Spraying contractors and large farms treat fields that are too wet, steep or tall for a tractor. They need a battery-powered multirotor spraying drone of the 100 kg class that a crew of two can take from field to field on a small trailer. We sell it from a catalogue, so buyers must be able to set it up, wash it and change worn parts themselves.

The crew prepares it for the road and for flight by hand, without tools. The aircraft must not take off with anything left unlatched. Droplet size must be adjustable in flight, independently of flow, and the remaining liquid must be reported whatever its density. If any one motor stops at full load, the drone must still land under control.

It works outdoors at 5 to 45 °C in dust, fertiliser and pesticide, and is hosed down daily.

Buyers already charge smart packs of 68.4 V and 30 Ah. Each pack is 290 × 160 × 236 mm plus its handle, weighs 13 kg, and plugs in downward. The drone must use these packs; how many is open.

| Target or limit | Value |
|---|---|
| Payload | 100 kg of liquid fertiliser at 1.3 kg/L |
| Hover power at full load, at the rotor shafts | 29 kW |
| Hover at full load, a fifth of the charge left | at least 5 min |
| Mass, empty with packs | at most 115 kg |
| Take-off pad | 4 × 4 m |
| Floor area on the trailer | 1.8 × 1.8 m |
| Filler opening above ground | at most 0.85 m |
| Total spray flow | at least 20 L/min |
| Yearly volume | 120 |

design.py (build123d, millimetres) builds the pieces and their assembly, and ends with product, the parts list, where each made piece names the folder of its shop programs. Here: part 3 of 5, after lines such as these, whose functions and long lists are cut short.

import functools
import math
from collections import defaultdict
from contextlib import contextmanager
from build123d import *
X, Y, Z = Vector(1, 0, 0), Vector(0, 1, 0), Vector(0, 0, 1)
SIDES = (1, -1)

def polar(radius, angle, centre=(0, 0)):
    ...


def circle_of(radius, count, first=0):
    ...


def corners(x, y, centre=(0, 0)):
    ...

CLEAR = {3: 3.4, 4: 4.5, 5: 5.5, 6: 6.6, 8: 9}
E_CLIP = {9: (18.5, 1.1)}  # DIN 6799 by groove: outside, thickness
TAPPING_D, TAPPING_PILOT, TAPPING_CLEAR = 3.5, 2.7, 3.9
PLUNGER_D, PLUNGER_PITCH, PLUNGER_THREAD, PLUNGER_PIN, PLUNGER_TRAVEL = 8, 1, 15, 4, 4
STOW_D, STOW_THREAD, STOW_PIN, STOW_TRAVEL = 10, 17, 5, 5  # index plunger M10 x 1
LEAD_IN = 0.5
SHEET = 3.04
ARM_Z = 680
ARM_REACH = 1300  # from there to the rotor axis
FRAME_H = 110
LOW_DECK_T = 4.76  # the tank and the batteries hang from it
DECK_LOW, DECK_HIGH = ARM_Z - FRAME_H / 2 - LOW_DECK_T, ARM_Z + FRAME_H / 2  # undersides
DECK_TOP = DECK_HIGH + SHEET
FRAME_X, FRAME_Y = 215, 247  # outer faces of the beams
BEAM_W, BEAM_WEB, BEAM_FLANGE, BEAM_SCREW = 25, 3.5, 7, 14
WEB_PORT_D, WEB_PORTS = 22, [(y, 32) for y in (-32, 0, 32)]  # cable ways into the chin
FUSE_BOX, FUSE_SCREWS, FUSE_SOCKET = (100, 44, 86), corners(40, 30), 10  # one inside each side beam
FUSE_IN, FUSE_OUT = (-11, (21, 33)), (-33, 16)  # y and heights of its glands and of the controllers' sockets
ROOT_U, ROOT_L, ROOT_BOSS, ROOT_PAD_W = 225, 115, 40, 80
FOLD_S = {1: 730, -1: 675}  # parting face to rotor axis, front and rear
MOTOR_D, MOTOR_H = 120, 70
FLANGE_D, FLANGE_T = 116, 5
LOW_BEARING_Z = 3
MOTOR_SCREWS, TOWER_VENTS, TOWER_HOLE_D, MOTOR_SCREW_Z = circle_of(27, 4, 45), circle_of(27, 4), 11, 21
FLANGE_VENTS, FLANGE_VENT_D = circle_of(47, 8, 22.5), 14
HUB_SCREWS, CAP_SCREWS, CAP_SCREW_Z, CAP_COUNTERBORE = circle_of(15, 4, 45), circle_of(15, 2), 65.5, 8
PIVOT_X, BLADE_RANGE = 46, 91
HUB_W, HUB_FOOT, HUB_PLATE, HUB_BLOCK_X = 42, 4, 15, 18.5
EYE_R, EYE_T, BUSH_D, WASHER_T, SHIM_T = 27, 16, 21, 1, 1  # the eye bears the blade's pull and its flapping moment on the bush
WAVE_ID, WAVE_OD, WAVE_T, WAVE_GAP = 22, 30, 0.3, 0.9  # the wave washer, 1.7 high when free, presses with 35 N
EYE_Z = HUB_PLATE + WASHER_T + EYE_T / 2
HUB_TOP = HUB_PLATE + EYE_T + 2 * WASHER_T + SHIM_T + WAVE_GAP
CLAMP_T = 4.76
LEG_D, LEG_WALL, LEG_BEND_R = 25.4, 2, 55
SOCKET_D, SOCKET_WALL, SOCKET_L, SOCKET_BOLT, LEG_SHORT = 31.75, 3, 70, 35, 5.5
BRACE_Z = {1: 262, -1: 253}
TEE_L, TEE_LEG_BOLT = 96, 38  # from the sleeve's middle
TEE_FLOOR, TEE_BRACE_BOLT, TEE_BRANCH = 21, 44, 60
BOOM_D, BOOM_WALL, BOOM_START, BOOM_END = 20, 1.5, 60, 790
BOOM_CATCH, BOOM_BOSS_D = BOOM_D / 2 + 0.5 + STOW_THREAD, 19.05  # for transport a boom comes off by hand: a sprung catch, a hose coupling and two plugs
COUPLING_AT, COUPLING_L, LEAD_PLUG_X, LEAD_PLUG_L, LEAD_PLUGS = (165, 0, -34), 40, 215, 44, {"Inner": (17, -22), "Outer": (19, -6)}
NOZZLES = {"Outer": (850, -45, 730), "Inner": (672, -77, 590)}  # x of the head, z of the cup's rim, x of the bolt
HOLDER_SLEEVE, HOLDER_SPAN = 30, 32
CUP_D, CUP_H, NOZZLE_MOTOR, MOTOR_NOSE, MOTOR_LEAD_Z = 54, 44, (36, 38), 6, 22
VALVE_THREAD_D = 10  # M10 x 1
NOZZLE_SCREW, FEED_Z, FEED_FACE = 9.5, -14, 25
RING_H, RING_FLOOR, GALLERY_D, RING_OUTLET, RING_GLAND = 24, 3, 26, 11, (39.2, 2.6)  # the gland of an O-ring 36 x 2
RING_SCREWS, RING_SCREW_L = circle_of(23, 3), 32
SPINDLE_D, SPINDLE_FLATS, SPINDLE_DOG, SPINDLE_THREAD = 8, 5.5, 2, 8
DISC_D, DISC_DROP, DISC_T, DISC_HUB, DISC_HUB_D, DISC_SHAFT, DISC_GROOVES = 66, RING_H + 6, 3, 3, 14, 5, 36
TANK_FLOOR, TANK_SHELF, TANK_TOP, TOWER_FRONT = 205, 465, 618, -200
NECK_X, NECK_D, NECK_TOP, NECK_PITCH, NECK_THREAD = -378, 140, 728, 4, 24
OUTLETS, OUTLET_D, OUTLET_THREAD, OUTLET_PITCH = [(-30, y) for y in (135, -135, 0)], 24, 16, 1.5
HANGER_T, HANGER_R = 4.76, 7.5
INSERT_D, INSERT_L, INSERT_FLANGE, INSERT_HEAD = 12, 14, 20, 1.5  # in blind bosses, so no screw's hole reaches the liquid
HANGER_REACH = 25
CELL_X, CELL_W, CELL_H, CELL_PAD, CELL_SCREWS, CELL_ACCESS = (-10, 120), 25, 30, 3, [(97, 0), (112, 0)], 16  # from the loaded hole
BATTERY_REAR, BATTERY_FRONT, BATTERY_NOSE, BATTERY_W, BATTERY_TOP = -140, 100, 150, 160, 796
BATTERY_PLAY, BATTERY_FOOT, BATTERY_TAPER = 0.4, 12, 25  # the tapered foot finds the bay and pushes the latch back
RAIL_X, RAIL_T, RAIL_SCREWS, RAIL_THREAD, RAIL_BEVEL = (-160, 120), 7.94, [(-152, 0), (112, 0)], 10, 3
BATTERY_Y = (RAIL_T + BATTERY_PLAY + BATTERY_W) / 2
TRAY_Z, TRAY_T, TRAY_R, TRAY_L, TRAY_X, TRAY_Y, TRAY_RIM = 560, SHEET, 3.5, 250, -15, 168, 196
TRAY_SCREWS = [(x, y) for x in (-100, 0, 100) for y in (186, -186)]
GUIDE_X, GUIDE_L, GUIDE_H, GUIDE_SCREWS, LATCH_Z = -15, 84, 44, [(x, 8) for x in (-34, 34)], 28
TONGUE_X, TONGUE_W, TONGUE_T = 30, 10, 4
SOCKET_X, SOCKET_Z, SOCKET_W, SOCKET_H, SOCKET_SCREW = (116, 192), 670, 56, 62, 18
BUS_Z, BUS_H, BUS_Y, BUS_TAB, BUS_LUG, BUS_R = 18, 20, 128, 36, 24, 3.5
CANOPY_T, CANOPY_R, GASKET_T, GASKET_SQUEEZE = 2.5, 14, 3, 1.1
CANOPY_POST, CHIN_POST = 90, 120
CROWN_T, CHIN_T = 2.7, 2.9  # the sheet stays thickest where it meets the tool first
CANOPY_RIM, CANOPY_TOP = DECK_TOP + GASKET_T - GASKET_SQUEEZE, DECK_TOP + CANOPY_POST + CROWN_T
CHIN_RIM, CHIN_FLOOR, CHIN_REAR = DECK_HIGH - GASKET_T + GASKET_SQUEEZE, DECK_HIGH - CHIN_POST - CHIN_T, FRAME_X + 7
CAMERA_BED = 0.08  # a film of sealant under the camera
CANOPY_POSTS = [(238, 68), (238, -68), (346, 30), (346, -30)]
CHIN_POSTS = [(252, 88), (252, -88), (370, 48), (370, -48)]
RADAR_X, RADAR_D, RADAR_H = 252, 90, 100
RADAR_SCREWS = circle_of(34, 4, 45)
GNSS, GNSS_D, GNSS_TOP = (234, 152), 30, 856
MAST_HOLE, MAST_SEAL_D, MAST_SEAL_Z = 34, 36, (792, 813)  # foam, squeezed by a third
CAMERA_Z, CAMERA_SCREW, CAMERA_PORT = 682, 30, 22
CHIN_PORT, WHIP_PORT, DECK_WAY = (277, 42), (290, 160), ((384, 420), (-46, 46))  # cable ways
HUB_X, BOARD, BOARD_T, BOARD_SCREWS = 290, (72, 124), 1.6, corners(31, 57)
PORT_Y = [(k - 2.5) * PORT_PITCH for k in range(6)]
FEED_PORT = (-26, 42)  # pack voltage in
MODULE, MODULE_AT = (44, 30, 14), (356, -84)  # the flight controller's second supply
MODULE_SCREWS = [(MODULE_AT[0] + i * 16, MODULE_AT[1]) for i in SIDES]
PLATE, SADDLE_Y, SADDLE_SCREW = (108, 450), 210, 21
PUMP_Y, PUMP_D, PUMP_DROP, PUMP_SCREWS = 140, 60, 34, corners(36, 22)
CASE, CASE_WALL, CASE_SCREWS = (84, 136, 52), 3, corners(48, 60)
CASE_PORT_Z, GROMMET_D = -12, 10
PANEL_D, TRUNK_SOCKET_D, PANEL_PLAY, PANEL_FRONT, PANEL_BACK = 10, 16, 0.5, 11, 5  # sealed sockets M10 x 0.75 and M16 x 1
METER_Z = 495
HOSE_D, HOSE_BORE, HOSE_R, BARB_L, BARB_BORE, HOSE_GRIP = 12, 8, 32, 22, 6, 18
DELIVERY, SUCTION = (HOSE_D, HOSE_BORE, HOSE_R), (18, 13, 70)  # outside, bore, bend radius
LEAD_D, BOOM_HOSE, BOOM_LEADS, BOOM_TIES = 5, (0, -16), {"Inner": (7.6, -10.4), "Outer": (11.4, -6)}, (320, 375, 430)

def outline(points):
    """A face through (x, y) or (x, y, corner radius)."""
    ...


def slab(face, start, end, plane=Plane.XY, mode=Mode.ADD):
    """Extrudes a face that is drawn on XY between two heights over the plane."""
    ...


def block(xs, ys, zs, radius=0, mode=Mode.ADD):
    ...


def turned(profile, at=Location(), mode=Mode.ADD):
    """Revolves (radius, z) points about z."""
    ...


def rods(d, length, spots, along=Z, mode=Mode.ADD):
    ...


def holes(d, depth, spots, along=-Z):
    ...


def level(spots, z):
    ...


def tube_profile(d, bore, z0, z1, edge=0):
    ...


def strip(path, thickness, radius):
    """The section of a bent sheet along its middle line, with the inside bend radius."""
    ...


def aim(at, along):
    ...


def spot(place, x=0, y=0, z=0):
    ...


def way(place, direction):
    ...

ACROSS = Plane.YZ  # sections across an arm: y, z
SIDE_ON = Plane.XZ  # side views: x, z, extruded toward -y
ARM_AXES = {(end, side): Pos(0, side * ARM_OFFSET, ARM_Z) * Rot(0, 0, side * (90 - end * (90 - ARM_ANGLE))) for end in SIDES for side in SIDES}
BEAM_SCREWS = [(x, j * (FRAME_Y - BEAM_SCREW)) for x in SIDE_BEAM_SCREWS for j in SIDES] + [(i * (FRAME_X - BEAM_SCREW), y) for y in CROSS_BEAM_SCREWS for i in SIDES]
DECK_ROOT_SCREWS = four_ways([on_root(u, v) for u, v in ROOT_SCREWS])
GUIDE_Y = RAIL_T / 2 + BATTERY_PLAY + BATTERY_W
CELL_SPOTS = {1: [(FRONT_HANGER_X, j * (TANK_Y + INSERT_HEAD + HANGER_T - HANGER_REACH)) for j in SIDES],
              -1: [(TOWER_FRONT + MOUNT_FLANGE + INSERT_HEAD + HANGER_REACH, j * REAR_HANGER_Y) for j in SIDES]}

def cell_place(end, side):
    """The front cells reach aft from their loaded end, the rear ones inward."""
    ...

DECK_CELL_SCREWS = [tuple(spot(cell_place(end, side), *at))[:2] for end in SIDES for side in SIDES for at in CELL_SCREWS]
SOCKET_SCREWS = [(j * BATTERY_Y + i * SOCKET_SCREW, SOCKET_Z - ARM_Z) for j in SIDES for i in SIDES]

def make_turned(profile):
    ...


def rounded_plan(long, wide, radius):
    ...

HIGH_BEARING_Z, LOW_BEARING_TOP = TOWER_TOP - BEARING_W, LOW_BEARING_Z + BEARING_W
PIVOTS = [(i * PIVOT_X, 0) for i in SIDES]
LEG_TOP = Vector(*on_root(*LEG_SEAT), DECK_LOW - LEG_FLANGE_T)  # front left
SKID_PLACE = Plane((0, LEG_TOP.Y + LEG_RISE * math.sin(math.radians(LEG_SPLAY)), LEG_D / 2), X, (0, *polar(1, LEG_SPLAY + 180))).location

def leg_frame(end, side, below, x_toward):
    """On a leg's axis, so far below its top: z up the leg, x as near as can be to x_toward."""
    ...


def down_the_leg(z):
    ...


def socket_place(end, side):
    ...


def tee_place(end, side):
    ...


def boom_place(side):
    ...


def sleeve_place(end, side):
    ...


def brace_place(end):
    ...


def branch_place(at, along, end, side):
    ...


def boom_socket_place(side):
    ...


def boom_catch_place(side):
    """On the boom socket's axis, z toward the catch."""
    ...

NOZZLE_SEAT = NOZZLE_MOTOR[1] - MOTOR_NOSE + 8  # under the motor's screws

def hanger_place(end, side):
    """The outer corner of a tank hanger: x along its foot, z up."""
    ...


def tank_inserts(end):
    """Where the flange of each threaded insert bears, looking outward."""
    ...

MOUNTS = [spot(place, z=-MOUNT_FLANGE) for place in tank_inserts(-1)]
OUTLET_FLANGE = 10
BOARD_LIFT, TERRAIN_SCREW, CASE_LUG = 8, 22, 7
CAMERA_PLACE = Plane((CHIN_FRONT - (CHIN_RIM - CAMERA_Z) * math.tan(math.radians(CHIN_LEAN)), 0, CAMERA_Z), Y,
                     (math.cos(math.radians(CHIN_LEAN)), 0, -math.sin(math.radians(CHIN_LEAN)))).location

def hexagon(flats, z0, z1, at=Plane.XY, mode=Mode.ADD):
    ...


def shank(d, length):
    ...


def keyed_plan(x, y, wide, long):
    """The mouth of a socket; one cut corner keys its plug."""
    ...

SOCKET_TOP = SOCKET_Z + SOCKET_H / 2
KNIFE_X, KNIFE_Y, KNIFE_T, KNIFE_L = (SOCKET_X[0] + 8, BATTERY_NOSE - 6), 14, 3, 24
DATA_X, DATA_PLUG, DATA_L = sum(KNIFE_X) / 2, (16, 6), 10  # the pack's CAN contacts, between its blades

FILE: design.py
def make_battery():
    half, shoulder = BATTERY_W / 2, BATTERY_TOP - 20
    with BuildPart() as pack:
        block((BATTERY_REAR, BATTERY_FRONT), (-half, half), (TRAY_Z + BATTERY_FOOT, shoulder), 10)
        extrude(pack.faces().sort_by(Axis.Z)[0], BATTERY_FOOT, taper=BATTERY_TAPER)
        slab(outline([(BATTERY_REAR + 6, shoulder), (BATTERY_FRONT - 6, shoulder), (BATTERY_FRONT - 22, BATTERY_TOP, 8), (40, BATTERY_TOP, 4), (30, shoulder + 6, 4),
                      (-60, shoulder + 6, 4), (-70, BATTERY_TOP, 4), (BATTERY_REAR + 22, BATTERY_TOP, 8)]), 8 - half, half - 8, SIDE_ON)
        block((BATTERY_FRONT - 10, BATTERY_NOSE), (-SOCKET_W / 2, SOCKET_W / 2), (SOCKET_TOP, shoulder - 10), 4)
        slab(keyed_plan(DATA_X, 0, *DATA_PLUG), SOCKET_TOP - DATA_L, SOCKET_TOP)
        for j in SIDES:
            holes(PLUNGER_PIN + 1.5, 6, [(GUIDE_X, j * half, DECK_TOP + LATCH_Z)], -j * Y)
            for i in SIDES:
                groove = [GUIDE_X + i * TONGUE_X + k * (TONGUE_W / 2 + 0.3) for k in (-1, 1)]
                block(groove, sorted((j * half, j * (half - TONGUE_T))), (TRAY_Z, shoulder), mode=Mode.SUBTRACT)
        add(make_battery_handle(), mode=Mode.SUBTRACT)
    return pack.part


def make_battery_handle():
    with BuildPart() as handle:
        slab(strip([(-101.5, BATTERY_TOP - 10), (-74, BATTERY_TOP + 20), (44, BATTERY_TOP + 20), (71.5, BATTERY_TOP - 10)], 9, 14), -11, 11, SIDE_ON)
    return handle.part


def make_pack_terminal():
    with BuildPart() as knife:
        block(KNIFE_X, (-KNIFE_T / 2, KNIFE_T / 2), (SOCKET_TOP - KNIFE_L, SOCKET_TOP))
    return knife.part


def socket_contact(pole):
    """The jaw for one terminal of a pack, and its way to the bus bar's screw."""
    z, jaw = SOCKET_Z + pole * BUS_Z, sorted((pole * (KNIFE_Y - 4.5), pole * (KNIFE_Y + 4.5)))
    with BuildPart(mode=Mode.PRIVATE) as contact:
        block((KNIFE_X[0] - 3, KNIFE_X[1] + 12), jaw, (min(z - 8, SOCKET_TOP - KNIFE_L - 5), SOCKET_TOP - 3))
        block((KNIFE_X[1] + 6, SOCKET_X[1]), sorted((-pole * 8, pole * (KNIFE_Y + 4.5))), (z - 8, z + 8))
    return contact.part


def knife_slot(pole):
    block(KNIFE_X, (pole * KNIFE_Y - KNIFE_T / 2, pole * KNIFE_Y + KNIFE_T / 2), (SOCKET_TOP - KNIFE_L - 2, SOCKET_TOP), mode=Mode.SUBTRACT)


def make_socket_contact(pole):
    with BuildPart() as contact:
        add(socket_contact(pole))
        knife_slot(pole)
        holes(8, 12, [(SOCKET_X[1], 0, SOCKET_Z + pole * BUS_Z)], -X)
    return contact.part


def make_battery_socket():
    with BuildPart() as socket:
        block(SOCKET_X, (-SOCKET_W / 2, SOCKET_W / 2), (SOCKET_Z - SOCKET_H / 2, SOCKET_TOP), 3)
        for pole in SIDES:
            add(socket_contact(pole), mode=Mode.SUBTRACT)
            knife_slot(pole)
            mouth = Pos(DATA_X, pole * KNIFE_Y, SOCKET_TOP) * rounded_plan(KNIFE_X[1] - KNIFE_X[0] + 5, KNIFE_T + 5, 0)
            extrude(mouth, 3, dir=-Z, taper=38, mode=Mode.SUBTRACT)
        slab(keyed_plan(DATA_X, 0, *(size + 1 for size in DATA_PLUG)), SOCKET_TOP - DATA_L - 1, SOCKET_TOP, mode=Mode.SUBTRACT)
        rods(11, FRAME_X - BEAM_WEB - SOCKET_X[1], [(SOCKET_X[1], j * SOCKET_SCREW, SOCKET_Z) for j in SIDES], X)
        holes(5, 12, [(FRAME_X - BEAM_WEB, j * SOCKET_SCREW, SOCKET_Z) for j in SIDES], -X)
    return socket.part


LUGS = {6: (14, 2.5, 10, 29), 4: (8, 1, 5, 17)}  # by screw: palm width and thickness, barrel, length from the hole


def make_lug(d):
    wide, thick, barrel, length = LUGS[d]
    with BuildPart() as lug:
        block((-wide / 2, length - 2), (-wide / 2, wide / 2), (0, thick), wide / 2 - 1)
        slab(outline([(y, z, barrel / 2 - 0.2) for y, z in ((wide / 2 + 1, 0), (wide / 2 + 1, barrel), (-wide / 2 - 1, barrel), (-wide / 2 - 1, 0))]), 0.45 * length, length, ACROSS)
        holes(d + 0.4, thick, [(0, 0, 0)], Z)
    return lug.part


def make_fuse_box():
    """y = 0 lies on the beam. Each end has two keyed sockets for an arm; the front end also takes the four feeds, and has a small way."""
    (long, deep, high), (in_y, in_zs), (out_y, out_z) = FUSE_BOX, FUSE_IN, FUSE_OUT
    with BuildPart() as box:
        slab(rounded_plan(long, high, 3), 0, deep, SIDE_ON)
        for i, y, z in [*((i, out_y, k * out_z) for i in SIDES for k in SIDES), (1, in_y, 0)]:
            reach = sorted((i * long / 2, i * (long / 2 + FUSE_SOCKET)))
            slab(keyed_plan(y, z, 16, 25), *reach, ACROSS)
            slab(keyed_plan(y, z, 11, 20), *reach, ACROSS, Mode.SUBTRACT)
        rods(11.5, FUSE_SOCKET, [(long / 2, in_y, k * z) for z in in_zs for k in SIDES], X)
        holes(5, 10, [(x, 0, z) for x, z in FUSE_SCREWS], -Y)
    return box.part


def make_power_module():
    (x, y), (long, wide, high) = MODULE_AT, MODULE
    with BuildPart() as module:
        block((x - long / 2, x + long / 2), (y - wide / 2, y + wide / 2), (0, high), 3)
        holes(3, 7, MODULE_SCREWS, Z)
    return module.part


def make_panel_socket(d):
    """Fitted from inside, where its flange and O-ring bear at z = 0."""
    with BuildPart() as socket:
        turned([(0, -PANEL_BACK), (d / 2 + 2, -PANEL_BACK), (d / 2 + 2, 0), (d / 2, 0), (d / 2, PANEL_FRONT), (0, PANEL_FRONT)])
        holes(d - 3, 4, [(0, 0, PANEL_FRONT)])
        block((-0.6, 0.6), (d / 2 - 2.2, d / 2 - 1), (PANEL_FRONT - 4, PANEL_FRONT))  # key
    return socket.part


def make_panel_nut(d):
    with BuildPart() as nut:
        hexagon(1.2 * d, 0, d / 5)
        holes(d, d / 5, [(0, 0, 0)], Z)
    return nut.part


def make_load_cell():
    """A parallelogram beam: it weighs along z alone, and bears the hanger's moment and the side loads."""
    near, far = CELL_X
    with BuildPart() as cell:
        slab(outline([(near, -CELL_H), (12, -CELL_H), (12, CELL_PAD - CELL_H), (far, CELL_PAD - CELL_H), (far, 0), (far - 30, 0), (far - 30, -CELL_PAD), (near, -CELL_PAD)]), -CELL_W / 2, CELL_W / 2, SIDE_ON)
        slab(Pos(50, -CELL_H / 2) * rounded_plan(44, 16, 8), -CELL_W / 2, CELL_W / 2, SIDE_ON, Mode.SUBTRACT)
        holes(CLEAR[8], CELL_H, [(0, 0, 0)])
        holes(6, 14, CELL_SCREWS)
    return cell.part


def make_tank_insert():
    r, flange = INSERT_D / 2, INSERT_FLANGE / 2
    return make_turned([(0, -INSERT_L), (r, -INSERT_L, 2), (r, 0), (flange, 0), (flange, INSERT_HEAD), (3, INSERT_HEAD), (3, 2 - INSERT_L), (0, 2 - INSERT_L)])


def make_filler_cap():
    r = NECK_D / 2
    with BuildPart() as cap:
        turned([(0, 0), (r, 0), (r, -NECK_THREAD), (r + 7, -NECK_THREAD), (r + 7, -4), (r + 13, -2), (r + 13, 5, 2), (r - 6, 8), (14, 8), (12, 13), (0, 13)])
        rods(8, NECK_THREAD - 3, level(circle_of(r + 7, 18), -NECK_THREAD))
    return cap.part


def barb(at, along, d=HOSE_BORE, bore=BARB_BORE):
    r, bore = d / 2, bore / 2
    turned([(bore, 0), (r, 0), (r, 14), (r + 0.4, 14), (r - 0.4, BARB_L), (bore, BARB_L)], aim(at, along))


ELBOW_DROP, ELBOW_PORT, SUCTION_BORE = 17, 10, 10


def make_outlet_elbow():
    with BuildPart() as elbow:
        turned([(0, -ELBOW_DROP - 11), (12, -ELBOW_DROP - 11, 4), (12, 0), (OUTLET_THREAD / 2, 0), (OUTLET_THREAD / 2, 12), (6.5, 12), (6.5, 34), (0, 34)])
        hexagon(25, -6, 0)
        barb((ELBOW_PORT, 0, -ELBOW_DROP), X, SUCTION[1], SUCTION_BORE)
        holes(SUCTION_BORE + 0.5, 34 + ELBOW_DROP + 6, [(0, 0, 34)])
        holes(SUCTION_BORE, 14, [(0, 0, -ELBOW_DROP)], X)
    return elbow.part


def make_level_switch():
    with BuildPart() as switch:
        turned([(0, -14), (4, -14), (4, 0), (OUTLET_THREAD / 2, 0), (OUTLET_THREAD / 2, 12), (3, 12), (3, 22), (6.5, 22), (6.5, 46), (3, 46), (3, 56), (0, 56)])
        hexagon(22, -7, 0)
    return switch.part


PUMP_HEAD, PUMP_PORT = 42, 28


def make_pump(side):
    """Along y, head toward +y; the foot lies on z = 0. It pumps either way, and takes the larger barb on its inlet."""
    r = PUMP_D / 2
    with BuildPart() as pump:
        turned([(0, -62), (r - 4, -62, 3), (r - 4, 20), (r, 22), (r, 62, 4), (0, 62)], aim((0, 0, -PUMP_DROP), Y))
        block((-42, 42), (-28, 28), (-8, 0), 5)
        block((-14, 14), (-28, 28), (-14, 0))
        for i, d, bore in ((side, HOSE_BORE, BARB_BORE), (-side, SUCTION[1], SUCTION_BORE)):
            barb((i * PUMP_PORT, PUMP_HEAD, -PUMP_DROP), i * X, d, bore)
            holes(bore, PUMP_D, [(0, PUMP_HEAD, -PUMP_DROP)], i * X)
        holes(36, 24, [(0, PUMP_HEAD - 12, -PUMP_DROP)], Y)
        holes(8.06, 74, [(0, PUMP_HEAD + 20, -PUMP_DROP)], -Y)
        holes(4, 8, PUMP_SCREWS)
    return pump.part


def make_pump_rotor():
    with BuildPart() as rotor:
        rods(8, 73, [(0, PUMP_HEAD + 19.5, -PUMP_DROP)], -Y)
        vanes = [polar(r, a + turn) for a in range(0, 360, 45) for r, turn in ((9, -12), (17.7, -3), (17.7, 3), (9, 12))]
        slab(outline(vanes), -11.8, 11.8, Plane((0, PUMP_HEAD, -PUMP_DROP), X, Y))
    return rotor.part


METER, METER_PORT = (30, 56, 84), 13


def make_flow_meter():
    deep, wide, long = METER
    with BuildPart() as meter:
        block((0, deep), (-wide / 2, wide / 2), (-long / 2, long / 2), 4)
        for j in SIDES:
            barb((deep / 2, j * METER_PORT, -long / 2), -Z)
            holes(BARB_BORE, long - 12, [(deep / 2, j * METER_PORT, -long / 2)], Z)
        holes(8, 2 * METER_PORT + 8, [(deep / 2, -METER_PORT - 4, long / 2 - 12)], Y)
        holes(5, 12, [(0, j * SADDLE_SCREW, 0) for j in SIDES], X)
    return meter.part


def make_terrain_radar():
    with BuildPart() as radar:
        block((-32, 32), (-38, 38), (-20, 0), 8)
        holes(4, 7, [(0, j * TERRAIN_SCREW, 0) for j in SIDES])
    return radar.part


def make_nozzle_motor():
    d, long = NOZZLE_MOTOR
    with BuildPart() as motor:
        turned(tube_profile(d, 0, 0, long, LEAD_IN))
        holes(SPINDLE_D + 0.06, 30, [(0, 0, 0)], Z)
        holes(3, 6, [(0, j * NOZZLE_SCREW, long) for j in SIDES])
    return motor.part


SPINDLE_END = -DISC_DROP - DISC_T - SPINDLE_THREAD


def make_nozzle_shaft():
    """Two flats drive the disc, and a lock nut holds it against their shoulder."""
    shoulder = DISC_HUB - DISC_DROP - SPINDLE_DOG
    with BuildPart() as shaft:
        rods(SPINDLE_D, 29.9 - MOTOR_NOSE - shoulder, [(0, 0, shoulder)])
        for j in SIDES:
            block((-SPINDLE_D, SPINDLE_D), sorted((j * SPINDLE_FLATS / 2, j * SPINDLE_D)), (shoulder, shoulder + SPINDLE_DOG + 0.2), mode=Mode.SUBTRACT)
        turned([*shank(DISC_SHAFT, shoulder - SPINDLE_END), (0, 0)], Pos(0, 0, shoulder))
    return shaft.part


def make_hose_coupling():
    with BuildPart() as coupling:
        turned([(BARB_BORE / 2, 0), (11, 0, 2), (11, 26, 1), (8, 26), (8, 30), (9.5, 30), (9.5, COUPLING_L, 1), (BARB_BORE / 2, COUPLING_L)])
        barb((0, 0, 0), -Z)
        barb((0, 0, COUPLING_L), Z)
    return coupling.part


def make_lead_plug():
    return make_turned([(0, 0), (4, 0), (6.5, 10), (6.5, LEAD_PLUG_L - 10), (4, LEAD_PLUG_L), (0, LEAD_PLUG_L)])


VALVE_L, VALVE_BRANCH = 30, (7, 0, 17)


def make_nozzle_valve(tee):
    with BuildPart() as valve:
        turned([(0, -8), (VALVE_THREAD_D / 2, -8), (VALVE_THREAD_D / 2, 0), (9, 0), (9, VALVE_L, 2), (0, VALVE_L)])
        hexagon(17, 0, 6)
        barb((0, 0, VALVE_L), Z)
        if tee:
            barb(VALVE_BRANCH, X)
            holes(BARB_BORE, 10, [(0, 0, VALVE_BRANCH[2])], X)
        holes(BARB_BORE, VALVE_L + 8, [(0, 0, VALVE_L)])
    return valve.part


def make_grommet(d, bore, panel):
    r, inner = d / 2, bore / 2
    return make_turned([(inner, -panel - 2), (r - 0.5, -panel - 2), (r + 0.8, -panel), (r, -panel), (r, 0), (r + 1.5, 0), (r + 1.5, 1.5), (inner, 1.5)])


def make_mast_seal():
    return make_turned(tube_profile(MAST_SEAL_D, GNSS_D, *MAST_SEAL_Z))


def make_lug_boot():
    """Over a tab of a bus bar, its two lugs and their bolt; x runs along the lugs from the bolt. It grips the tab's edges."""
    with BuildPart() as boot:
        slab(rounded_plan(28, BUS_H + 3, 2), -BUS_LUG / 2 - 2, LUGS[6][3] + 2, ACROSS)
        slab(rounded_plan(25, BUS_H - 0.6, 0.5), -BUS_LUG / 2 - 2, LUGS[6][3] + 2, ACROSS, Mode.SUBTRACT)
    return boot.part


def make_hose_clip(d):
    with BuildPart() as clip:
        turned(tube_profile(d + 1.2, d, -3, 3))
        block((d / 2 + 0.2, d / 2 + 3), (-2, 2), (-3, 3), 0.8)  # the ear, pinched shut
    return clip.part


def make_cable_tie():
    """Round the boom."""
    with BuildSketch() as bundle:
        for (y, z), d in [((0, 0), BOOM_D), (BOOM_HOSE, HOSE_D), *((lane, LEAD_D) for lane in BOOM_LEADS.values())]:
            with Locations((y, z)):
                Circle(d / 2 + 0.03)
        make_hull()
    with BuildPart() as tie:
        slab(offset(bundle.face(), 1, mode=Mode.PRIVATE).face(), -2.4, 2.4, ACROSS)
        block((-3.5, 3.5), (-3, 3), (BOOM_D / 2 + 0.5, BOOM_D / 2 + 5))
        slab(bundle.face(), -4, 4, ACROSS, Mode.SUBTRACT)
    return tie.part


def make_hose(name):
    points, (d, bore, radius) = HOSES[name]
    with BuildPart() as hose:
        with BuildLine() as path:
            FilletPolyline(*points, radius=radius)
        with BuildSketch(Plane(path.line @ 0, z_dir=path.line % 0)):
            Circle(d / 2)
            Circle(bore / 2, mode=Mode.SUBTRACT)
        sweep()
    return hose.part


def make_insert(d, outside, length):
    return make_turned(tube_profile(outside, d, -length, 0))


# ======== Putting it together: places, bodies, joins and joints, in the order of assembly
PLACES, BODIES, FASTENERS, HOSES = defaultdict(list), defaultdict(list), {}, {}
JOINS, JOINTS, STOPS, DRIVES, ORDER = [], [], [], [], []
BENCH = [ORDER]  # the steps that are being written: the aircraft's, or a group's


def xyz(v):
    return [round(c, 4) for c in v]


def copy_of(piece, place, body="frame"):
    PLACES[piece].append(place)
    BODIES[body].append(name := f"{piece}-{len(PLACES[piece])}")
    return name


def step(names, come=None, travel=0):
    BENCH[-1].append({"put": names, **({"from": xyz(come), "travel": travel} if come else {})})


def put(piece, place, come=None, travel=0, body="frame"):
    name = copy_of(piece, place, body)
    step([name], come, travel)
    return name


def put_all(piece, places, come, travel, body="frame"):
    names = [copy_of(piece, place, body) for place in places]
    step(names, come, travel)
    return names


@contextmanager
def group(name, come, travel):
    BENCH.append([])
    yield
    steps = BENCH.pop()
    BENCH[-1].append({"group": name, "steps": steps})
    step(["@" + name], come, travel)

def screws(kind, d, length, spots, out, body="frame", way_in=0):
    """Screws whose heads bear at the spots and look toward out. In a metal thread without a lock nut, they go in with threadlocker."""
    size = f"{d}x{length}" if kind == "Tapping" else f"M{d}x{length}"
    FASTENERS[piece := f"{kind} screw {size}"] = {"Cap": "ISO4762", "Button": "ISO7380", "Tapping": "TAPPING"}[kind] + " " + size
    return put_all(piece, [aim(s, out) for s in spots], out, way_in or length + 2, body)


def bolts(kind, d, length, spots, out, grip, body="frame"):
    """Screws with a lock nut behind the grip."""
    screws(kind, d, length, spots, out, body)
    nuts(d, [Vector(s) - out * grip for s in spots], -out, length - grip + 1, body)


def nuts(d, spots, out, travel, body="frame"):
    FASTENERS[piece := f"Lock nut M{d}"] = f"ISO10511 M{d}"
    put_all(piece, [aim(s, out) for s in spots], out, round(travel, 1), body)


def cross_bolt(d, length, place, along, span):
    out = way(place, along)
    bolts("Cap", d, length, [place.position + out * (span / 2)], out, span)


def joint(name, kind, on, at, axis, **more):
    JOINTS.append({"name": name, "type": kind, "on": on, "moves": name, "at": xyz(at), "axis": xyz(axis), **more})


def plunger(name, place, on, kind="Plunger", travel=PLUNGER_TRAVEL):
    out = way(place, Z)
    step([copy_of(f"{kind} body", place, on), copy_of(f"{kind} pin", place, name)], out, 25)
    joint(name, "slide", on, place.position, out, range=[0, travel])


def grommets(host, spots, out, piece="Grommet", body="frame"):
    for grommet in put_all(piece, [aim(s, out) for s in spots], out, 8, body):
        JOINS.append([grommet, host, "snap"])


def panel_sockets(kind, spots, out, wall):
    put_all(f"{kind} socket", [aim(s, out) for s in spots], -out, PANEL_FRONT + 2)
    put_all(f"{kind} nut", [aim(Vector(s) + out * wall, out) for s in spots], out, PANEL_FRONT)


def clipped_pin(piece, place, grip, groove, body):
    name = put(piece, place, Z, round(grip + 8), body)
    clip = put(f"E clip {groove}", place * Pos(0, 0, -grip - E_CLIP[groove][1] - 0.02), way(place, -X), 16, body)
    JOINS.append([clip, name, "snap"])


BUS_X = SOCKET_X[1] + SHEET / 2
LUG_ENDS, FEED_ENDS = {}, {}  # where the cables leave their lugs


def fuse_place(side):
    return Pos(0, side * (FRAME_Y - BEAM_WEB), ARM_Z) * Rot(90 - 90 * side, 0, 0)


def build_frame():
    put("Bottom deck", Pos(0, 0, DECK_LOW))
    put_all("Side beam", [Rot(0, 0, 90 * j) * Pos(FRAME_Y, 0, ARM_Z) for j in SIDES], Z, 30)
    grommets(put("Front beam", Pos(FRAME_X, 0, ARM_Z), Z, 120), [(FRAME_X, y, ARM_Z + z) for y, z in WEB_PORTS], X, "Beam grommet")
    put("Rear beam", Rot(0, 0, 180) * Pos(FRAME_X, 0, ARM_Z), Z, 120)
    screws("Button", 5, 12, level(BEAM_SCREWS, DECK_LOW), -Z)
    put("Battery tray", Pos(TRAY_X, 0, 0) * Rot(0, 0, 90), -Z, 30)
    bolts("Button", 5, 16, [(TRAY_X + x, y, DECK_LOW - TRAY_T) for x, y in TRAY_SCREWS], -Z, TRAY_T + LOW_DECK_T)
    put_all("Load cell", [cell_place(end, side) for end in SIDES for side in SIDES], -Z, 80)
    screws("Button", 6, 16, level(DECK_CELL_SCREWS, DECK_LOW + LOW_DECK_T), Z)
    for side in SIDES:
        put("Fuse box", fuse_place(side), -side * Y, 30)
        screws("Button", 5, 12, [spot(fuse_place(side), x, BEAM_WEB, z) for x, z in FUSE_SCREWS], side * Y)
    with group("bus", -X, 120):
        for side in SIDES:
            step([copy_of(piece, Pos(0, side * BATTERY_Y, 0)) for piece in ("Battery socket", "Plus contact", "Minus contact")], side * Y, 30)
        for pole in SIDES:
            build_bus_bar(pole)
    screws("Button", 5, 12, [(FRAME_X, y, ARM_Z + z) for y, z in SOCKET_SCREWS], X)
    put_all("Arm root", [axis * Pos(ROOT_U, 0, 0) for axis in ARM_AXES.values()], Z, 120)
    with group("top deck", Z, 30):
        put("Top deck", Pos(0, 0, DECK_HIGH))
        guides = [Pos(GUIDE_X, j * GUIDE_Y, DECK_TOP) * Rot(0, 0, 90 - 90 * j) for j in SIDES]
        put_all("Battery guide", guides, Z, 20)
        screws("Button", 5, 12, [spot(g, x, y, -SHEET) for g in guides for x, y in GUIDE_SCREWS], -Z)
        put("Battery rail", Pos(0, 0, DECK_TOP), Z, 20)
        screws("Button", 4, 10, level(RAIL_SCREWS, DECK_HIGH), -Z)
    grommets("Top deck-1", [(WHIP_PORT[0], j * WHIP_PORT[1], DECK_HIGH) for j in SIDES], -Z)
    screws("Button", 5, 10, level(BEAM_SCREWS, DECK_TOP), Z)
    screws("Cap", 8, 12, level(DECK_ROOT_SCREWS, DECK_TOP), Z)


def build_bus_bar(pole):
    z = SOCKET_Z + pole * BUS_Z
    with group(f"bus bar {'plus' if pole > 0 else 'minus'}", X, 60):
        bar = put("Bus bar", Plane((BUS_X, 0, z), Y, -X).location)
        for side in SIDES:
            for end in SIDES:  # the inner lug feeds the front arm
                out = -end * side * Y
                lug = Plane(Vector(BUS_X - BUS_LUG, side * BUS_Y, z) + out * (SHEET / 2), -X, out).location
                put("Power lug", lug, out, 12)
                LUG_ENDS[end, side, pole] = spot(lug, LUGS[6][3], 0, LUGS[6][2] / 2)
            grip = SHEET + 2 * LUGS[6][1]
            bolts("Button", 6, 16, [(BUS_X - BUS_LUG, side * (BUS_Y + grip / 2), z)], side * Y, grip)
            JOINS.append([put("Lug boot", Pos(BUS_X - BUS_LUG, side * BUS_Y, z) * Rot(0, 0, 180), -X, 50), bar, "clamp"])
        lug = Plane((SOCKET_X[1], 0, z), pole * Y, -X).location
        put("Feed lug", lug, -X, 10)
        FEED_ENDS[pole] = spot(lug, LUGS[4][3], 0, LUGS[4][2] / 2)
        bolts("Button", 4, 10, [(SOCKET_X[1] - LUGS[4][1], 0, z)], -X, SHEET + LUGS[4][1])
    screws("Button", 8, 12, [(SOCKET_X[1] + SHEET, j * BATTERY_Y, z) for j in SIDES], X)


BOARD_POST = 20
MAIN_HUB = Pos(HUB_X, 0, DECK_HIGH - BOARD_POST) * Rot(180, 0, 0)


def build_nose():
    posts = [(HUB_X + x, y) for x, y in BOARD_SCREWS]
    put("Flight controller", Pos(HUB_X, 0, DECK_TOP), Z, 30)
    put_all("Board post", [Pos(x, y, DECK_HIGH - BOARD_POST) for x, y in posts], -Z, 20)
    screws("Cap", 3, 12, level(posts, DECK_TOP + 4), Z)
    put("Hub board", MAIN_HUB, -Z, 30)
    screws("Cap", 3, 6, level(posts, DECK_HIGH - BOARD_POST - BOARD_T), -Z)
    put_all("Chin post", [Pos(x, y, DECK_HIGH - CHIN_POST) for x, y in CHIN_POSTS], -Z, 40)
    screws("Button", 4, 10, level(CHIN_POSTS, DECK_TOP), Z)
    put_all("Canopy post", [Pos(x, y, DECK_TOP) for x, y in CANOPY_POSTS], Z, 40)
    screws("Button", 4, 10, level(CANOPY_POSTS, DECK_HIGH), -Z)
    for j in SIDES:
        mast = put("Satellite antenna", Pos(GNSS[0], j * GNSS[1], DECK_TOP), Z, 40)
        JOINS.append([put("Mast seal", Pos(GNSS[0], j * GNSS[1], 0), Z, 70), mast, "press"])
    screws("Button", 5, 10, [(GNSS[0], j * GNSS[1], DECK_HIGH) for j in SIDES], -Z)
    put("Power module", Pos(0, 0, DECK_TOP), Z, 20)
    screws("Cap", 3, 8, level(MODULE_SCREWS, DECK_HIGH), -Z)
    JOINS.append([put("Chin gasket", Pos(0, 0, DECK_HIGH - GASKET_T), -Z, 130), "Top deck-1", "glue"])  # self-adhesive
    JOINS.append([put("Notch gasket", Plane((FRAME_X, 0, DECK_HIGH), Y, X).location, -Z, 4), "Front beam-1", "glue"])
    with group("chin", -Z, 130):
        put("Chin", Location())
        panel_sockets("Trunk", [(*CHIN_PORT, CHIN_FLOOR + CHIN_T)], -Z, CHIN_T)
        put("Camera", CAMERA_PLACE * Pos(0, 0, CAMERA_BED), way(CAMERA_PLACE, Z), 30)
        screws("Cap", 3, 8, [spot(CAMERA_PLACE, i * CAMERA_SCREW, 0, -CHIN_T) for i in SIDES], way(CAMERA_PLACE, -Z))
    screws("Button", 4, 10, level(CHIN_POSTS, CHIN_FLOOR), -Z)
    JOINS.append([put("Canopy gasket", Pos(0, 0, DECK_TOP), Z, 130), "Top deck-1", "glue"])  # self-adhesive
    with group("canopy", Z, 130):
        put("Canopy", Location())
        put("Radar", Pos(RADAR_X, 0, CANOPY_TOP), Z, 20)
        screws("Button", 4, 10, [(RADAR_X + x, y, CANOPY_TOP - CROWN_T) for x, y in RADAR_SCREWS], -Z)
    screws("Button", 4, 10, level(CANOPY_POSTS, CANOPY_TOP), Z)


def build_tank():
    """The tank comes in from behind, over the rear brace, and leaves the same way with the skids in place."""
    front, rear = tank_inserts(1), tank_inserts(-1)
    with group("tank", -X, 0):
        tank = put("Tank", Location())
        JOINS.append([put("Filler neck", Pos(NECK_X, 0, NECK_TOP), Z, 10), tank, "weld"])  # hot plate
        bosses = put_all("Mount boss", [aim(at, X) for at in MOUNTS], X, 20)
        JOINS.extend([boss, tank, "weld"] for boss in bosses)  # spin-welded
        for place, host in zip(front + rear, [tank] * len(front) + bosses):
            JOINS.append([put("Tank insert", place, way(place, Z), 20), host, "press"])  # set hot
        for boss in put_all("Outlet boss", [Pos(x, y, TANK_FLOOR) for x, y in OUTLETS], -Z, 10):
            JOINS.append([boss, tank, "weld"])  # spin-welded
        put_all("Rear hanger", [hanger_place(-1, j) for j in SIDES], X, 20)
        screws("Button", 6, 16, [spot(place, z=INSERT_HEAD + HANGER_T) for place in rear], X)
    ORDER[-1] = {"put": ["@tank"], "path": [xyz(move) for move in (X * -70, Z * 74, X * -620)]}
    for side in SIDES:
        hanger = hanger_place(1, side)
        with group(f"{HAND[side].lower()} front hanger", side * Y, 60):
            put("Front hanger", hanger)
            put("Hanger rod", hanger * Pos(HANGER_REACH, 0, 0), Z, 10)
            screws("Button", 8, 16, [spot(hanger, HANGER_REACH, 0, -HANGER_T)], -Z)
    screws("Cap", 8, 45, level(CELL_SPOTS[1] + CELL_SPOTS[-1], DECK_LOW - CELL_PAD), Z, way_in=170)
    nuts(8, level(CELL_SPOTS[-1], DECK_LOW - CELL_H - HANGER_T), -Z, 15)
    for place in front:
        screws("Button", 6, 16, [spot(place, z=INSERT_HEAD + HANGER_T)], way(place, Z))
    put_all("Outlet elbow", [Pos(x, y, TANK_FLOOR - OUTLET_FLANGE) for x, y in OUTLETS[:2]], -Z, 50)
    put("Level switch", Pos(*OUTLETS[2], TANK_FLOOR - OUTLET_FLANGE), -Z, 70)
    put("Filler cap", Pos(NECK_X, 0, NECK_TOP), Z, 30)


HAND = {1: "Left", -1: "Right"}


def meter_place(side):
    return leg_frame(1, side, down_the_leg(METER_Z), X) * Pos(LEG_D / 2, 0, 0)


def brace_socket_place(end, side):
    return branch_place(tee_place(end, side).position, -side * Y, end, side)


def build_skid(side):
    with group(f"{HAND[side].lower()} skid", side * Y, 320):
        skid = put(f"{HAND[side]} skid", Rot(0, 0, 90 - 90 * side) * SKID_PLACE)
        for end in SIDES:
            tee, top = sleeve_place(end, side), socket_place(end, side)
            with group(f"tee {len(PLACES['Leg sleeve']) + 1}", way(tee, Z), 500):
                sleeve = put("Leg sleeve", tee)
                for piece, place in [("Brace socket", brace_socket_place(end, side)), *[("Boom socket", boom_socket_place(side))] * (end < 0)]:
                    JOINS.append([put(piece, place, way(place, Z), 20), sleeve, "weld"])  # TIG, in a jig
                if end < 0:
                    boss = boom_catch_place(side)
                    JOINS.append([put("Boom boss", boss, way(boss, Z), 20), f"Boom socket-{len(PLACES['Boom socket'])}", "weld"])  # tapped after welding
            cross_bolt(5, 40, tee * Pos(0, 0, TEE_LEG_BOLT), Y * side, SOCKET_D)
            with group(f"leg socket {len(PLACES['Leg socket']) + 1}", way(top, Z), 80):
                flange = put("Leg flange", ARM_AXES[end, side] * Pos(ROOT_U, 0, LEG_TOP.Z - ARM_Z))
                JOINS.append([put("Leg socket", top, -Z, 20), flange, "weld"])  # TIG, in a jig
            cross_bolt(5, 40, top * Pos(0, 0, -SOCKET_BOLT), Y * (end * side), SOCKET_D)
    screws("Cap", 8, 20, [(x, y, LEG_TOP.Z) for x, y in DECK_ROOT_SCREWS if y * side > 0], -Z, way_in=90)
    meter = meter_place(side)
    put("Flow meter", meter, way(meter, X), 30)
    saddle = put("Saddle", meter * Plane((0, 0, 0), Y, -X).location, way(meter, -X), 35)
    screws("Cap", 5, 25, [spot(meter, -16, j * SADDLE_SCREW) for j in SIDES], way(meter, -X))
    JOINS.append([saddle, skid, "clamp"])


PUMP_DECK = Pos(brace_place(1).position.X, 0, BRACE_Z[1] - LEG_D / 2 - SHEET)
PAYLOAD_HUB = PUMP_DECK * Pos(0, 0, CASE_WALL - CASE[2] + BOARD_LIFT)


def pump_place(side):
    return PUMP_DECK * Pos(0, side * PUMP_Y, 0) * Rot(0, 0, 90 - 90 * side)


def build_gear():
    build_skid(1)
    put("Front brace", brace_place(1), -Y, 60)
    put("Rear brace", brace_place(-1), -Y, 60)
    build_skid(-1)
    for end in SIDES:
        for side in SIDES:
            cross_bolt(5, 40, brace_socket_place(end, side) * Pos(0, 0, TEE_BRACE_BOLT), Y * (end * side), SOCKET_D)


def build_pumps():
    with group("pump deck", -Z, 120):
        put("Pump plate", PUMP_DECK)
        panel_sockets("Trunk", [spot(PUMP_DECK, *FEED_PORT)], Z, SHEET)
        for side in SIDES:
            name, pump = f"{HAND[side].lower()} pump", pump_place(side)
            pair = [copy_of(f"{HAND[side]} pump", pump), copy_of("Pump impeller", pump, name)]
            step(pair, -Z, 30)
            screws("Button", 4, 10, [spot(pump, x, y, SHEET) for x, y in PUMP_SCREWS], Z)
            joint(name, "hinge", "frame", spot(pump, 0, PUMP_HEAD, -PUMP_DROP), side * Y)
            DRIVES.append({"joint": name, "by": pair, "rated": 0.4, "peak": 0.8, "speed": 3000 * 6})
        JOINS.append([put("Case gasket", PUMP_DECK * Pos(0, 0, -GASKET_T), -Z, 10), "Pump plate-1", "glue"])  # self-adhesive
        with group("payload hub", -Z, 60):
            case = put("Hub case", PUMP_DECK)
            for insert in put_all("Insert M3", [PAYLOAD_HUB * Pos(x, y, 0) for x, y in BOARD_SCREWS], Z, 45):
                JOINS.append([insert, case, "press"])
            put("Terrain radar", PUMP_DECK * Pos(0, 0, -CASE[2]), -Z, 20)
            screws("Button", 4, 8, [spot(PUMP_DECK, 0, j * TERRAIN_SCREW, CASE_WALL - CASE[2]) for j in SIDES], Z)
            put("Hub board", PAYLOAD_HUB, Z, 45)
            screws("Cap", 3, 6, [spot(PAYLOAD_HUB, x, y, BOARD_T) for x, y in BOARD_SCREWS], Z)
            for i in SIDES:
                panel_sockets("Panel", [spot(PUMP_DECK, i * (CASE[0] / 2 - CASE_WALL), y, CASE_PORT_Z) for y in PORT_Y], i * X, CASE_WALL)
        bolts("Cap", 4, 16, [spot(PUMP_DECK, x, y, -CASE_LUG) for x, y in CASE_SCREWS], -Z, CASE_LUG + SHEET)
    put_all("Saddle", [PUMP_DECK * Pos(0, j * SADDLE_Y, SHEET) for j in SIDES], Z, 35)
    bolts("Cap", 5, 30, [spot(PUMP_DECK, x, y, SHEET + 16) for x, y in corners(SADDLE_SCREW, SADDLE_Y)], Z, SHEET + 16)


def valve_place(which):
    """On the boom."""
    head, rim, _ = NOZZLES[which]
    return Plane((head - FEED_FACE, 0, rim + FEED_Z), -Y, -X).location


def build_boom(side):
    boom = boom_place(side)
    out = way(boom, X)
    put(f"{HAND[side]} boom", boom, out, 110)
    plunger(f"{HAND[side].lower()} boom catch", boom_catch_place(side) * Pos(0, 0, BOOM_CATCH), "frame", "Stow plunger", STOW_TRAVEL)
    for which in ("Inner", "Outer"):
        head, rim, bolt = NOZZLES[which]
        name, cup = f"{HAND[side].lower()} {which.lower()} disc", boom * Pos(head, 0, rim)
        with group(name + " head", out, 250):
            put(f"{which} holder", boom)
            pair = [copy_of("Nozzle motor", cup * Pos(0, 0, -MOTOR_NOSE)), copy_of("Nozzle shaft", cup, name)]
            step(pair, -Z, 45)
            screws("Cap", 3, 12, [spot(cup, 0, j * NOZZLE_SCREW, NOZZLE_SEAT) for j in SIDES], Z)
            put("Nozzle seal", cup * Pos(0, 0, -RING_GLAND[1] / 2), -Z, 45)
            put("Feed ring", cup, -Z, 45)
            screws("Tapping", TAPPING_D, RING_SCREW_L, [spot(cup, x, y, -RING_H) for x, y in RING_SCREWS], -Z)
            put("Nozzle tee valve" if which == "Inner" else "Nozzle valve", boom * valve_place(which), -out, 12)
            put("Spray disc", cup * Pos(0, 0, -DISC_DROP), -Z, 20, name)
            nuts(5, [spot(cup, z=-DISC_DROP - DISC_T)], -Z, SPINDLE_THREAD + 1, name)
        put("Lead plug", boom * aim((LEAD_PLUG_X, *LEAD_PLUGS[which]), X), way(boom, Y), 20)
        cross_bolt(4, 40, boom * Pos(bolt, 0, 0), Z, HOLDER_SPAN)
        joint(name, "hinge", "frame", cup.position, Z)
        DRIVES.append({"joint": name, "by": pair, "rated": 0.12, "peak": 0.25, "speed": 15000 * 6})  # 10,000 rpm at the full 6 L/min of water, about 8,000 with fertiliser


def on_leg(side, below, ahead, outward):
    return spot(leg_frame(1, side, below, X), ahead, side * outward)


def hose(name, place, start, between, end, fittings, size=DELIVERY):
    """A hose between two barbs, each given by its root and direction, with a clip on each."""
    ends = [(Vector(at) + along * (BARB_L - HOSE_GRIP), along) for at, along in (start, end)]
    HOSES[name] = [ends[0][0], *map(Vector, between), ends[1][0]], size
    BENCH[-1].append({"put": [laid := copy_of(name, place)], "in_place": "threaded"})
    for (at, along), fitting in zip(ends, fittings):
        BENCH[-1].append({"put": [clip := copy_of(f"Hose clip {size[0]}", place * aim(at + along * 6, along))], "along": laid})
        JOINS.extend([[laid, fitting, "press"], [clip, laid, "crimp"]])
    return laid


FLANK_RUN = (214, 222)  # y and z of the hose along the tank


def lay_hoses(side):
    number, boom, deck = SIDES.index(side) + 1, boom_place(side), PUMP_DECK.position
    elbow, meter, tee, valve = (f"{piece}-{number}" for piece in ("Outlet elbow", "Flow meter", "Nozzle tee valve", "Nozzle valve"))
    pump = f"{HAND[side]} pump-1"
    outlet = Vector(OUTLETS[0][0] + ELBOW_PORT, side * OUTLETS[0][1], TANK_FLOOR - OUTLET_FLANGE - ELBOW_DROP)
    head = spot(pump_place(side), 0, PUMP_HEAD, -PUMP_DROP)
    ahead, foot, down = (LEG_D + METER[0]) / 2, down_the_leg(METER_Z) + METER[2] / 2, way(meter_place(side), -Z)
    inner, outer = valve_place("Inner"), valve_place("Outer")
    hose(f"{HAND[side]} suction hose", Location(), (outlet, X), [outlet + X * 120, head - X * 90], (head - X * PUMP_PORT, -X), (elbow, pump), SUCTION)
    hose(f"{HAND[side]} pump hose", Location(), (head + X * PUMP_PORT, X), [head + X * 92, (deck.X + 80, side * 232, deck.Z + 48), on_leg(side, 280, ahead, -METER_PORT)],
         (on_leg(side, foot, ahead, -METER_PORT), down), (pump, meter))
    y, z = side * FLANK_RUN[0], FLANK_RUN[1]
    near, far = Vector(COUPLING_AT), Vector(COUPLING_AT) + X * COUPLING_L
    coupling = put("Hose coupling", boom * aim(near, X), -Z, 20)
    hose(f"{HAND[side]} boom hose", Location(), (on_leg(side, foot, ahead, METER_PORT), down),
         [on_leg(side, 462, ahead, METER_PORT), (deck.X + 20, side * 232, z - 32), (150, y, z), (-130, y, z), spot(boom, 50, -side * 46, near.Z), spot(boom, *(near - X * 50))],
         (spot(boom, *near), way(boom, -X)), (meter, coupling))
    laid = hose("Lance hose", boom, (far, X), [far + X * 40, (290, *BOOM_HOSE), (455, *BOOM_HOSE), spot(inner, z=100)], (spot(inner, z=VALVE_L), -X), (coupling, tee))
    branch = spot(inner, *VALVE_BRANCH)
    hose("Nozzle hose", boom, (branch, -Y), [branch - Y * 58, branch + Vector(76, -58, 24), spot(outer, z=84)], (spot(outer, z=VALVE_L), -X), (tee, valve))
    for x in BOOM_TIES:
        BENCH[-1].append({"put": [tie := copy_of("Cable tie", boom * Pos(x, 0, 0))], "in_place": "tied"})
        JOINS.extend([[tie, f"{HAND[side]} boom-1", "tie"], [tie, laid, "tie"]])


ARM_NAMES = {(1, 1): "front left", (1, -1): "front right", (-1, 1): "rear left", (-1, -1): "rear right"}
ROTOR_ANGLES = {(1, 1): (130, 120), (1, -1): (57, 49), (-1, 1): (12, 130), (-1, -1): (105, 80)}  # upper and lower, from +x
STOW_ANGLE = 14  # stowed blades point along the arm, a little away from the frame
STOWED, SPINS = defaultdict(dict), {}  # what is set before an arm folds; each rotor's sense


def build_rotor(end, side, up):
    arm, axis = ARM_NAMES[end, side], ARM_AXES[end, side] * Pos(ARM_REACH, 0, 0)
    name, angle = f"{arm} {'upper' if up > 0 else 'lower'} rotor", ROTOR_ANGLES[end, side][up < 0]
    turn_over = Rot(90 - 90 * up, 0, 0) * Pos(0, 0, FRAME_H / 2)
    foot, rotor, out = axis * turn_over, Pos(axis.position) * Rot(0, 0, angle) * turn_over, up * Z
    SPINS[name] = -end * side * up  # anticlockwise from above is +1

    def bearing(z, come):
        rings = [copy_of("Bearing outer ring", foot * Pos(0, 0, z), arm), copy_of("Bearing inner ring", foot * Pos(0, 0, z), name)]
        step(rings, come, 20)
        return rings

    with group(name + " motor", out, 15):
        base = put("Motor base", foot, body=arm)
        grommets(base, [spot(foot, *FLANGE_VENTS[2], FLANGE_T)], out, "Motor grommet", arm)
        stator = put("Stator", foot, out, 50, arm)
        high = bearing(HIGH_BEARING_Z, out)
        shaft = put("Motor shaft", rotor, out, 60, name)
        put("Bearing spacer", rotor, -out, 50, name)
        low = bearing(LOW_BEARING_Z, -out)
        circlip = put("Circlip", rotor * Pos(0, 0, LOW_BEARING_Z - 1), -out, 10, name)
    screws("Cap", 6, 30, [spot(foot, x, y, MOTOR_SCREW_Z) for x, y in MOTOR_SCREWS], out, arm, 120)
    with group(name + " bell", out, 105):
        cap = put("Rotor cap", rotor, body=name)
        ring = put("Magnet ring", rotor, -out, 12, name)
    screws("Cap", 4, 12, [spot(rotor, x, y, CAP_SCREW_Z) for x, y in CAP_SCREWS], out, name)
    JOINS.extend([[stator, base, "glue"], [ring, cap, "glue"], [circlip, shaft, "snap"]])  # retaining compound for 180 C; 35 N m is 0.13 MPa on the tower
    JOINS.extend(join for outer, inner in (high, low) for join in ([outer, base, "press"], [inner, shaft, "press"]))
    joint(name, "hinge", arm, foot.position, Z)
    DRIVES.append({"joint": name, "by": [stator, ring], "rated": 19, "peak": 35, "speed": 2500 * 6})  # hover at 203 kg: 1,890 rpm, 18.6 N m; flat out: 33 N m
    inboard = math.degrees(math.atan2(-side, -end))
    STOWED[arm][name] = round(inboard + 90 + STOW_ANGLE - angle + 180) % 360 - 180

    hub = rotor * Pos(0, 0, MOTOR_H)
    with group(name + " propeller", out, 36):
        middle = put("Blade hub", hub, body=name)
        put_all("Blade bush", [hub * Pos(x, y, HUB_PLATE) for x, y in PIVOTS], out, 20, name)
        washers = put_all("Friction washer", [hub * Pos(x, y, HUB_PLATE) for x, y in PIVOTS], out, 20, name)
        for k, (x, y) in enumerate(PIVOTS):
            pivot, hinge = spot(hub, x, y, EYE_Z), f"{name} blade {k + 1}"
            hand, place = "ccw" if SPINS[name] > 0 else "cw", Pos(pivot) * Rot(0, 0, angle + 180 * k)
            with group(hinge, out, 25):
                core = put(f"Blade core {hand}", place, body=hinge)
                blade = put(f"Blade {hand}", place, out, 25, hinge)
            JOINS.append([blade, core, "overmould"])
            joint(hinge, "hinge", name, pivot, Z, range=[-BLADE_RANGE, BLADE_RANGE], holds_by=[washers[k], blade])
            STOPS.extend({"joint": hinge, "at": i * BLADE_RANGE, "between": [blade, middle]} for i in SIDES)
            STOWED[arm][hinge] = 87 * (2 * k - 1)
        put_all("Friction washer", [hub * Pos(x, y, EYE_Z + EYE_T / 2) for x, y in PIVOTS], out, 10, name)
        put_all("Shim ring", [hub * Pos(x, y, HUB_TOP - WAVE_GAP - SHIM_T) for x, y in PIVOTS], out, 10, name)
        put_all("Wave washer", [hub * Pos(x, y, HUB_TOP - WAVE_GAP) for x, y in PIVOTS], out, 10, name)
        put("Clamp plate", hub * Pos(0, 0, HUB_TOP), out, 10, name)
        screws("Cap", 8, 35, [spot(hub, x, y, HUB_TOP + CLAMP_T) for x, y in PIVOTS], out, name)
    screws("Cap", 6, 55, [spot(hub, x, y, HUB_TOP + CLAMP_T) for x, y in HUB_SCREWS], out, name)


def fold_place(end, side):
    return ARM_AXES[end, side] * Pos(ARM_REACH - FOLD_S[end], 0, 0)
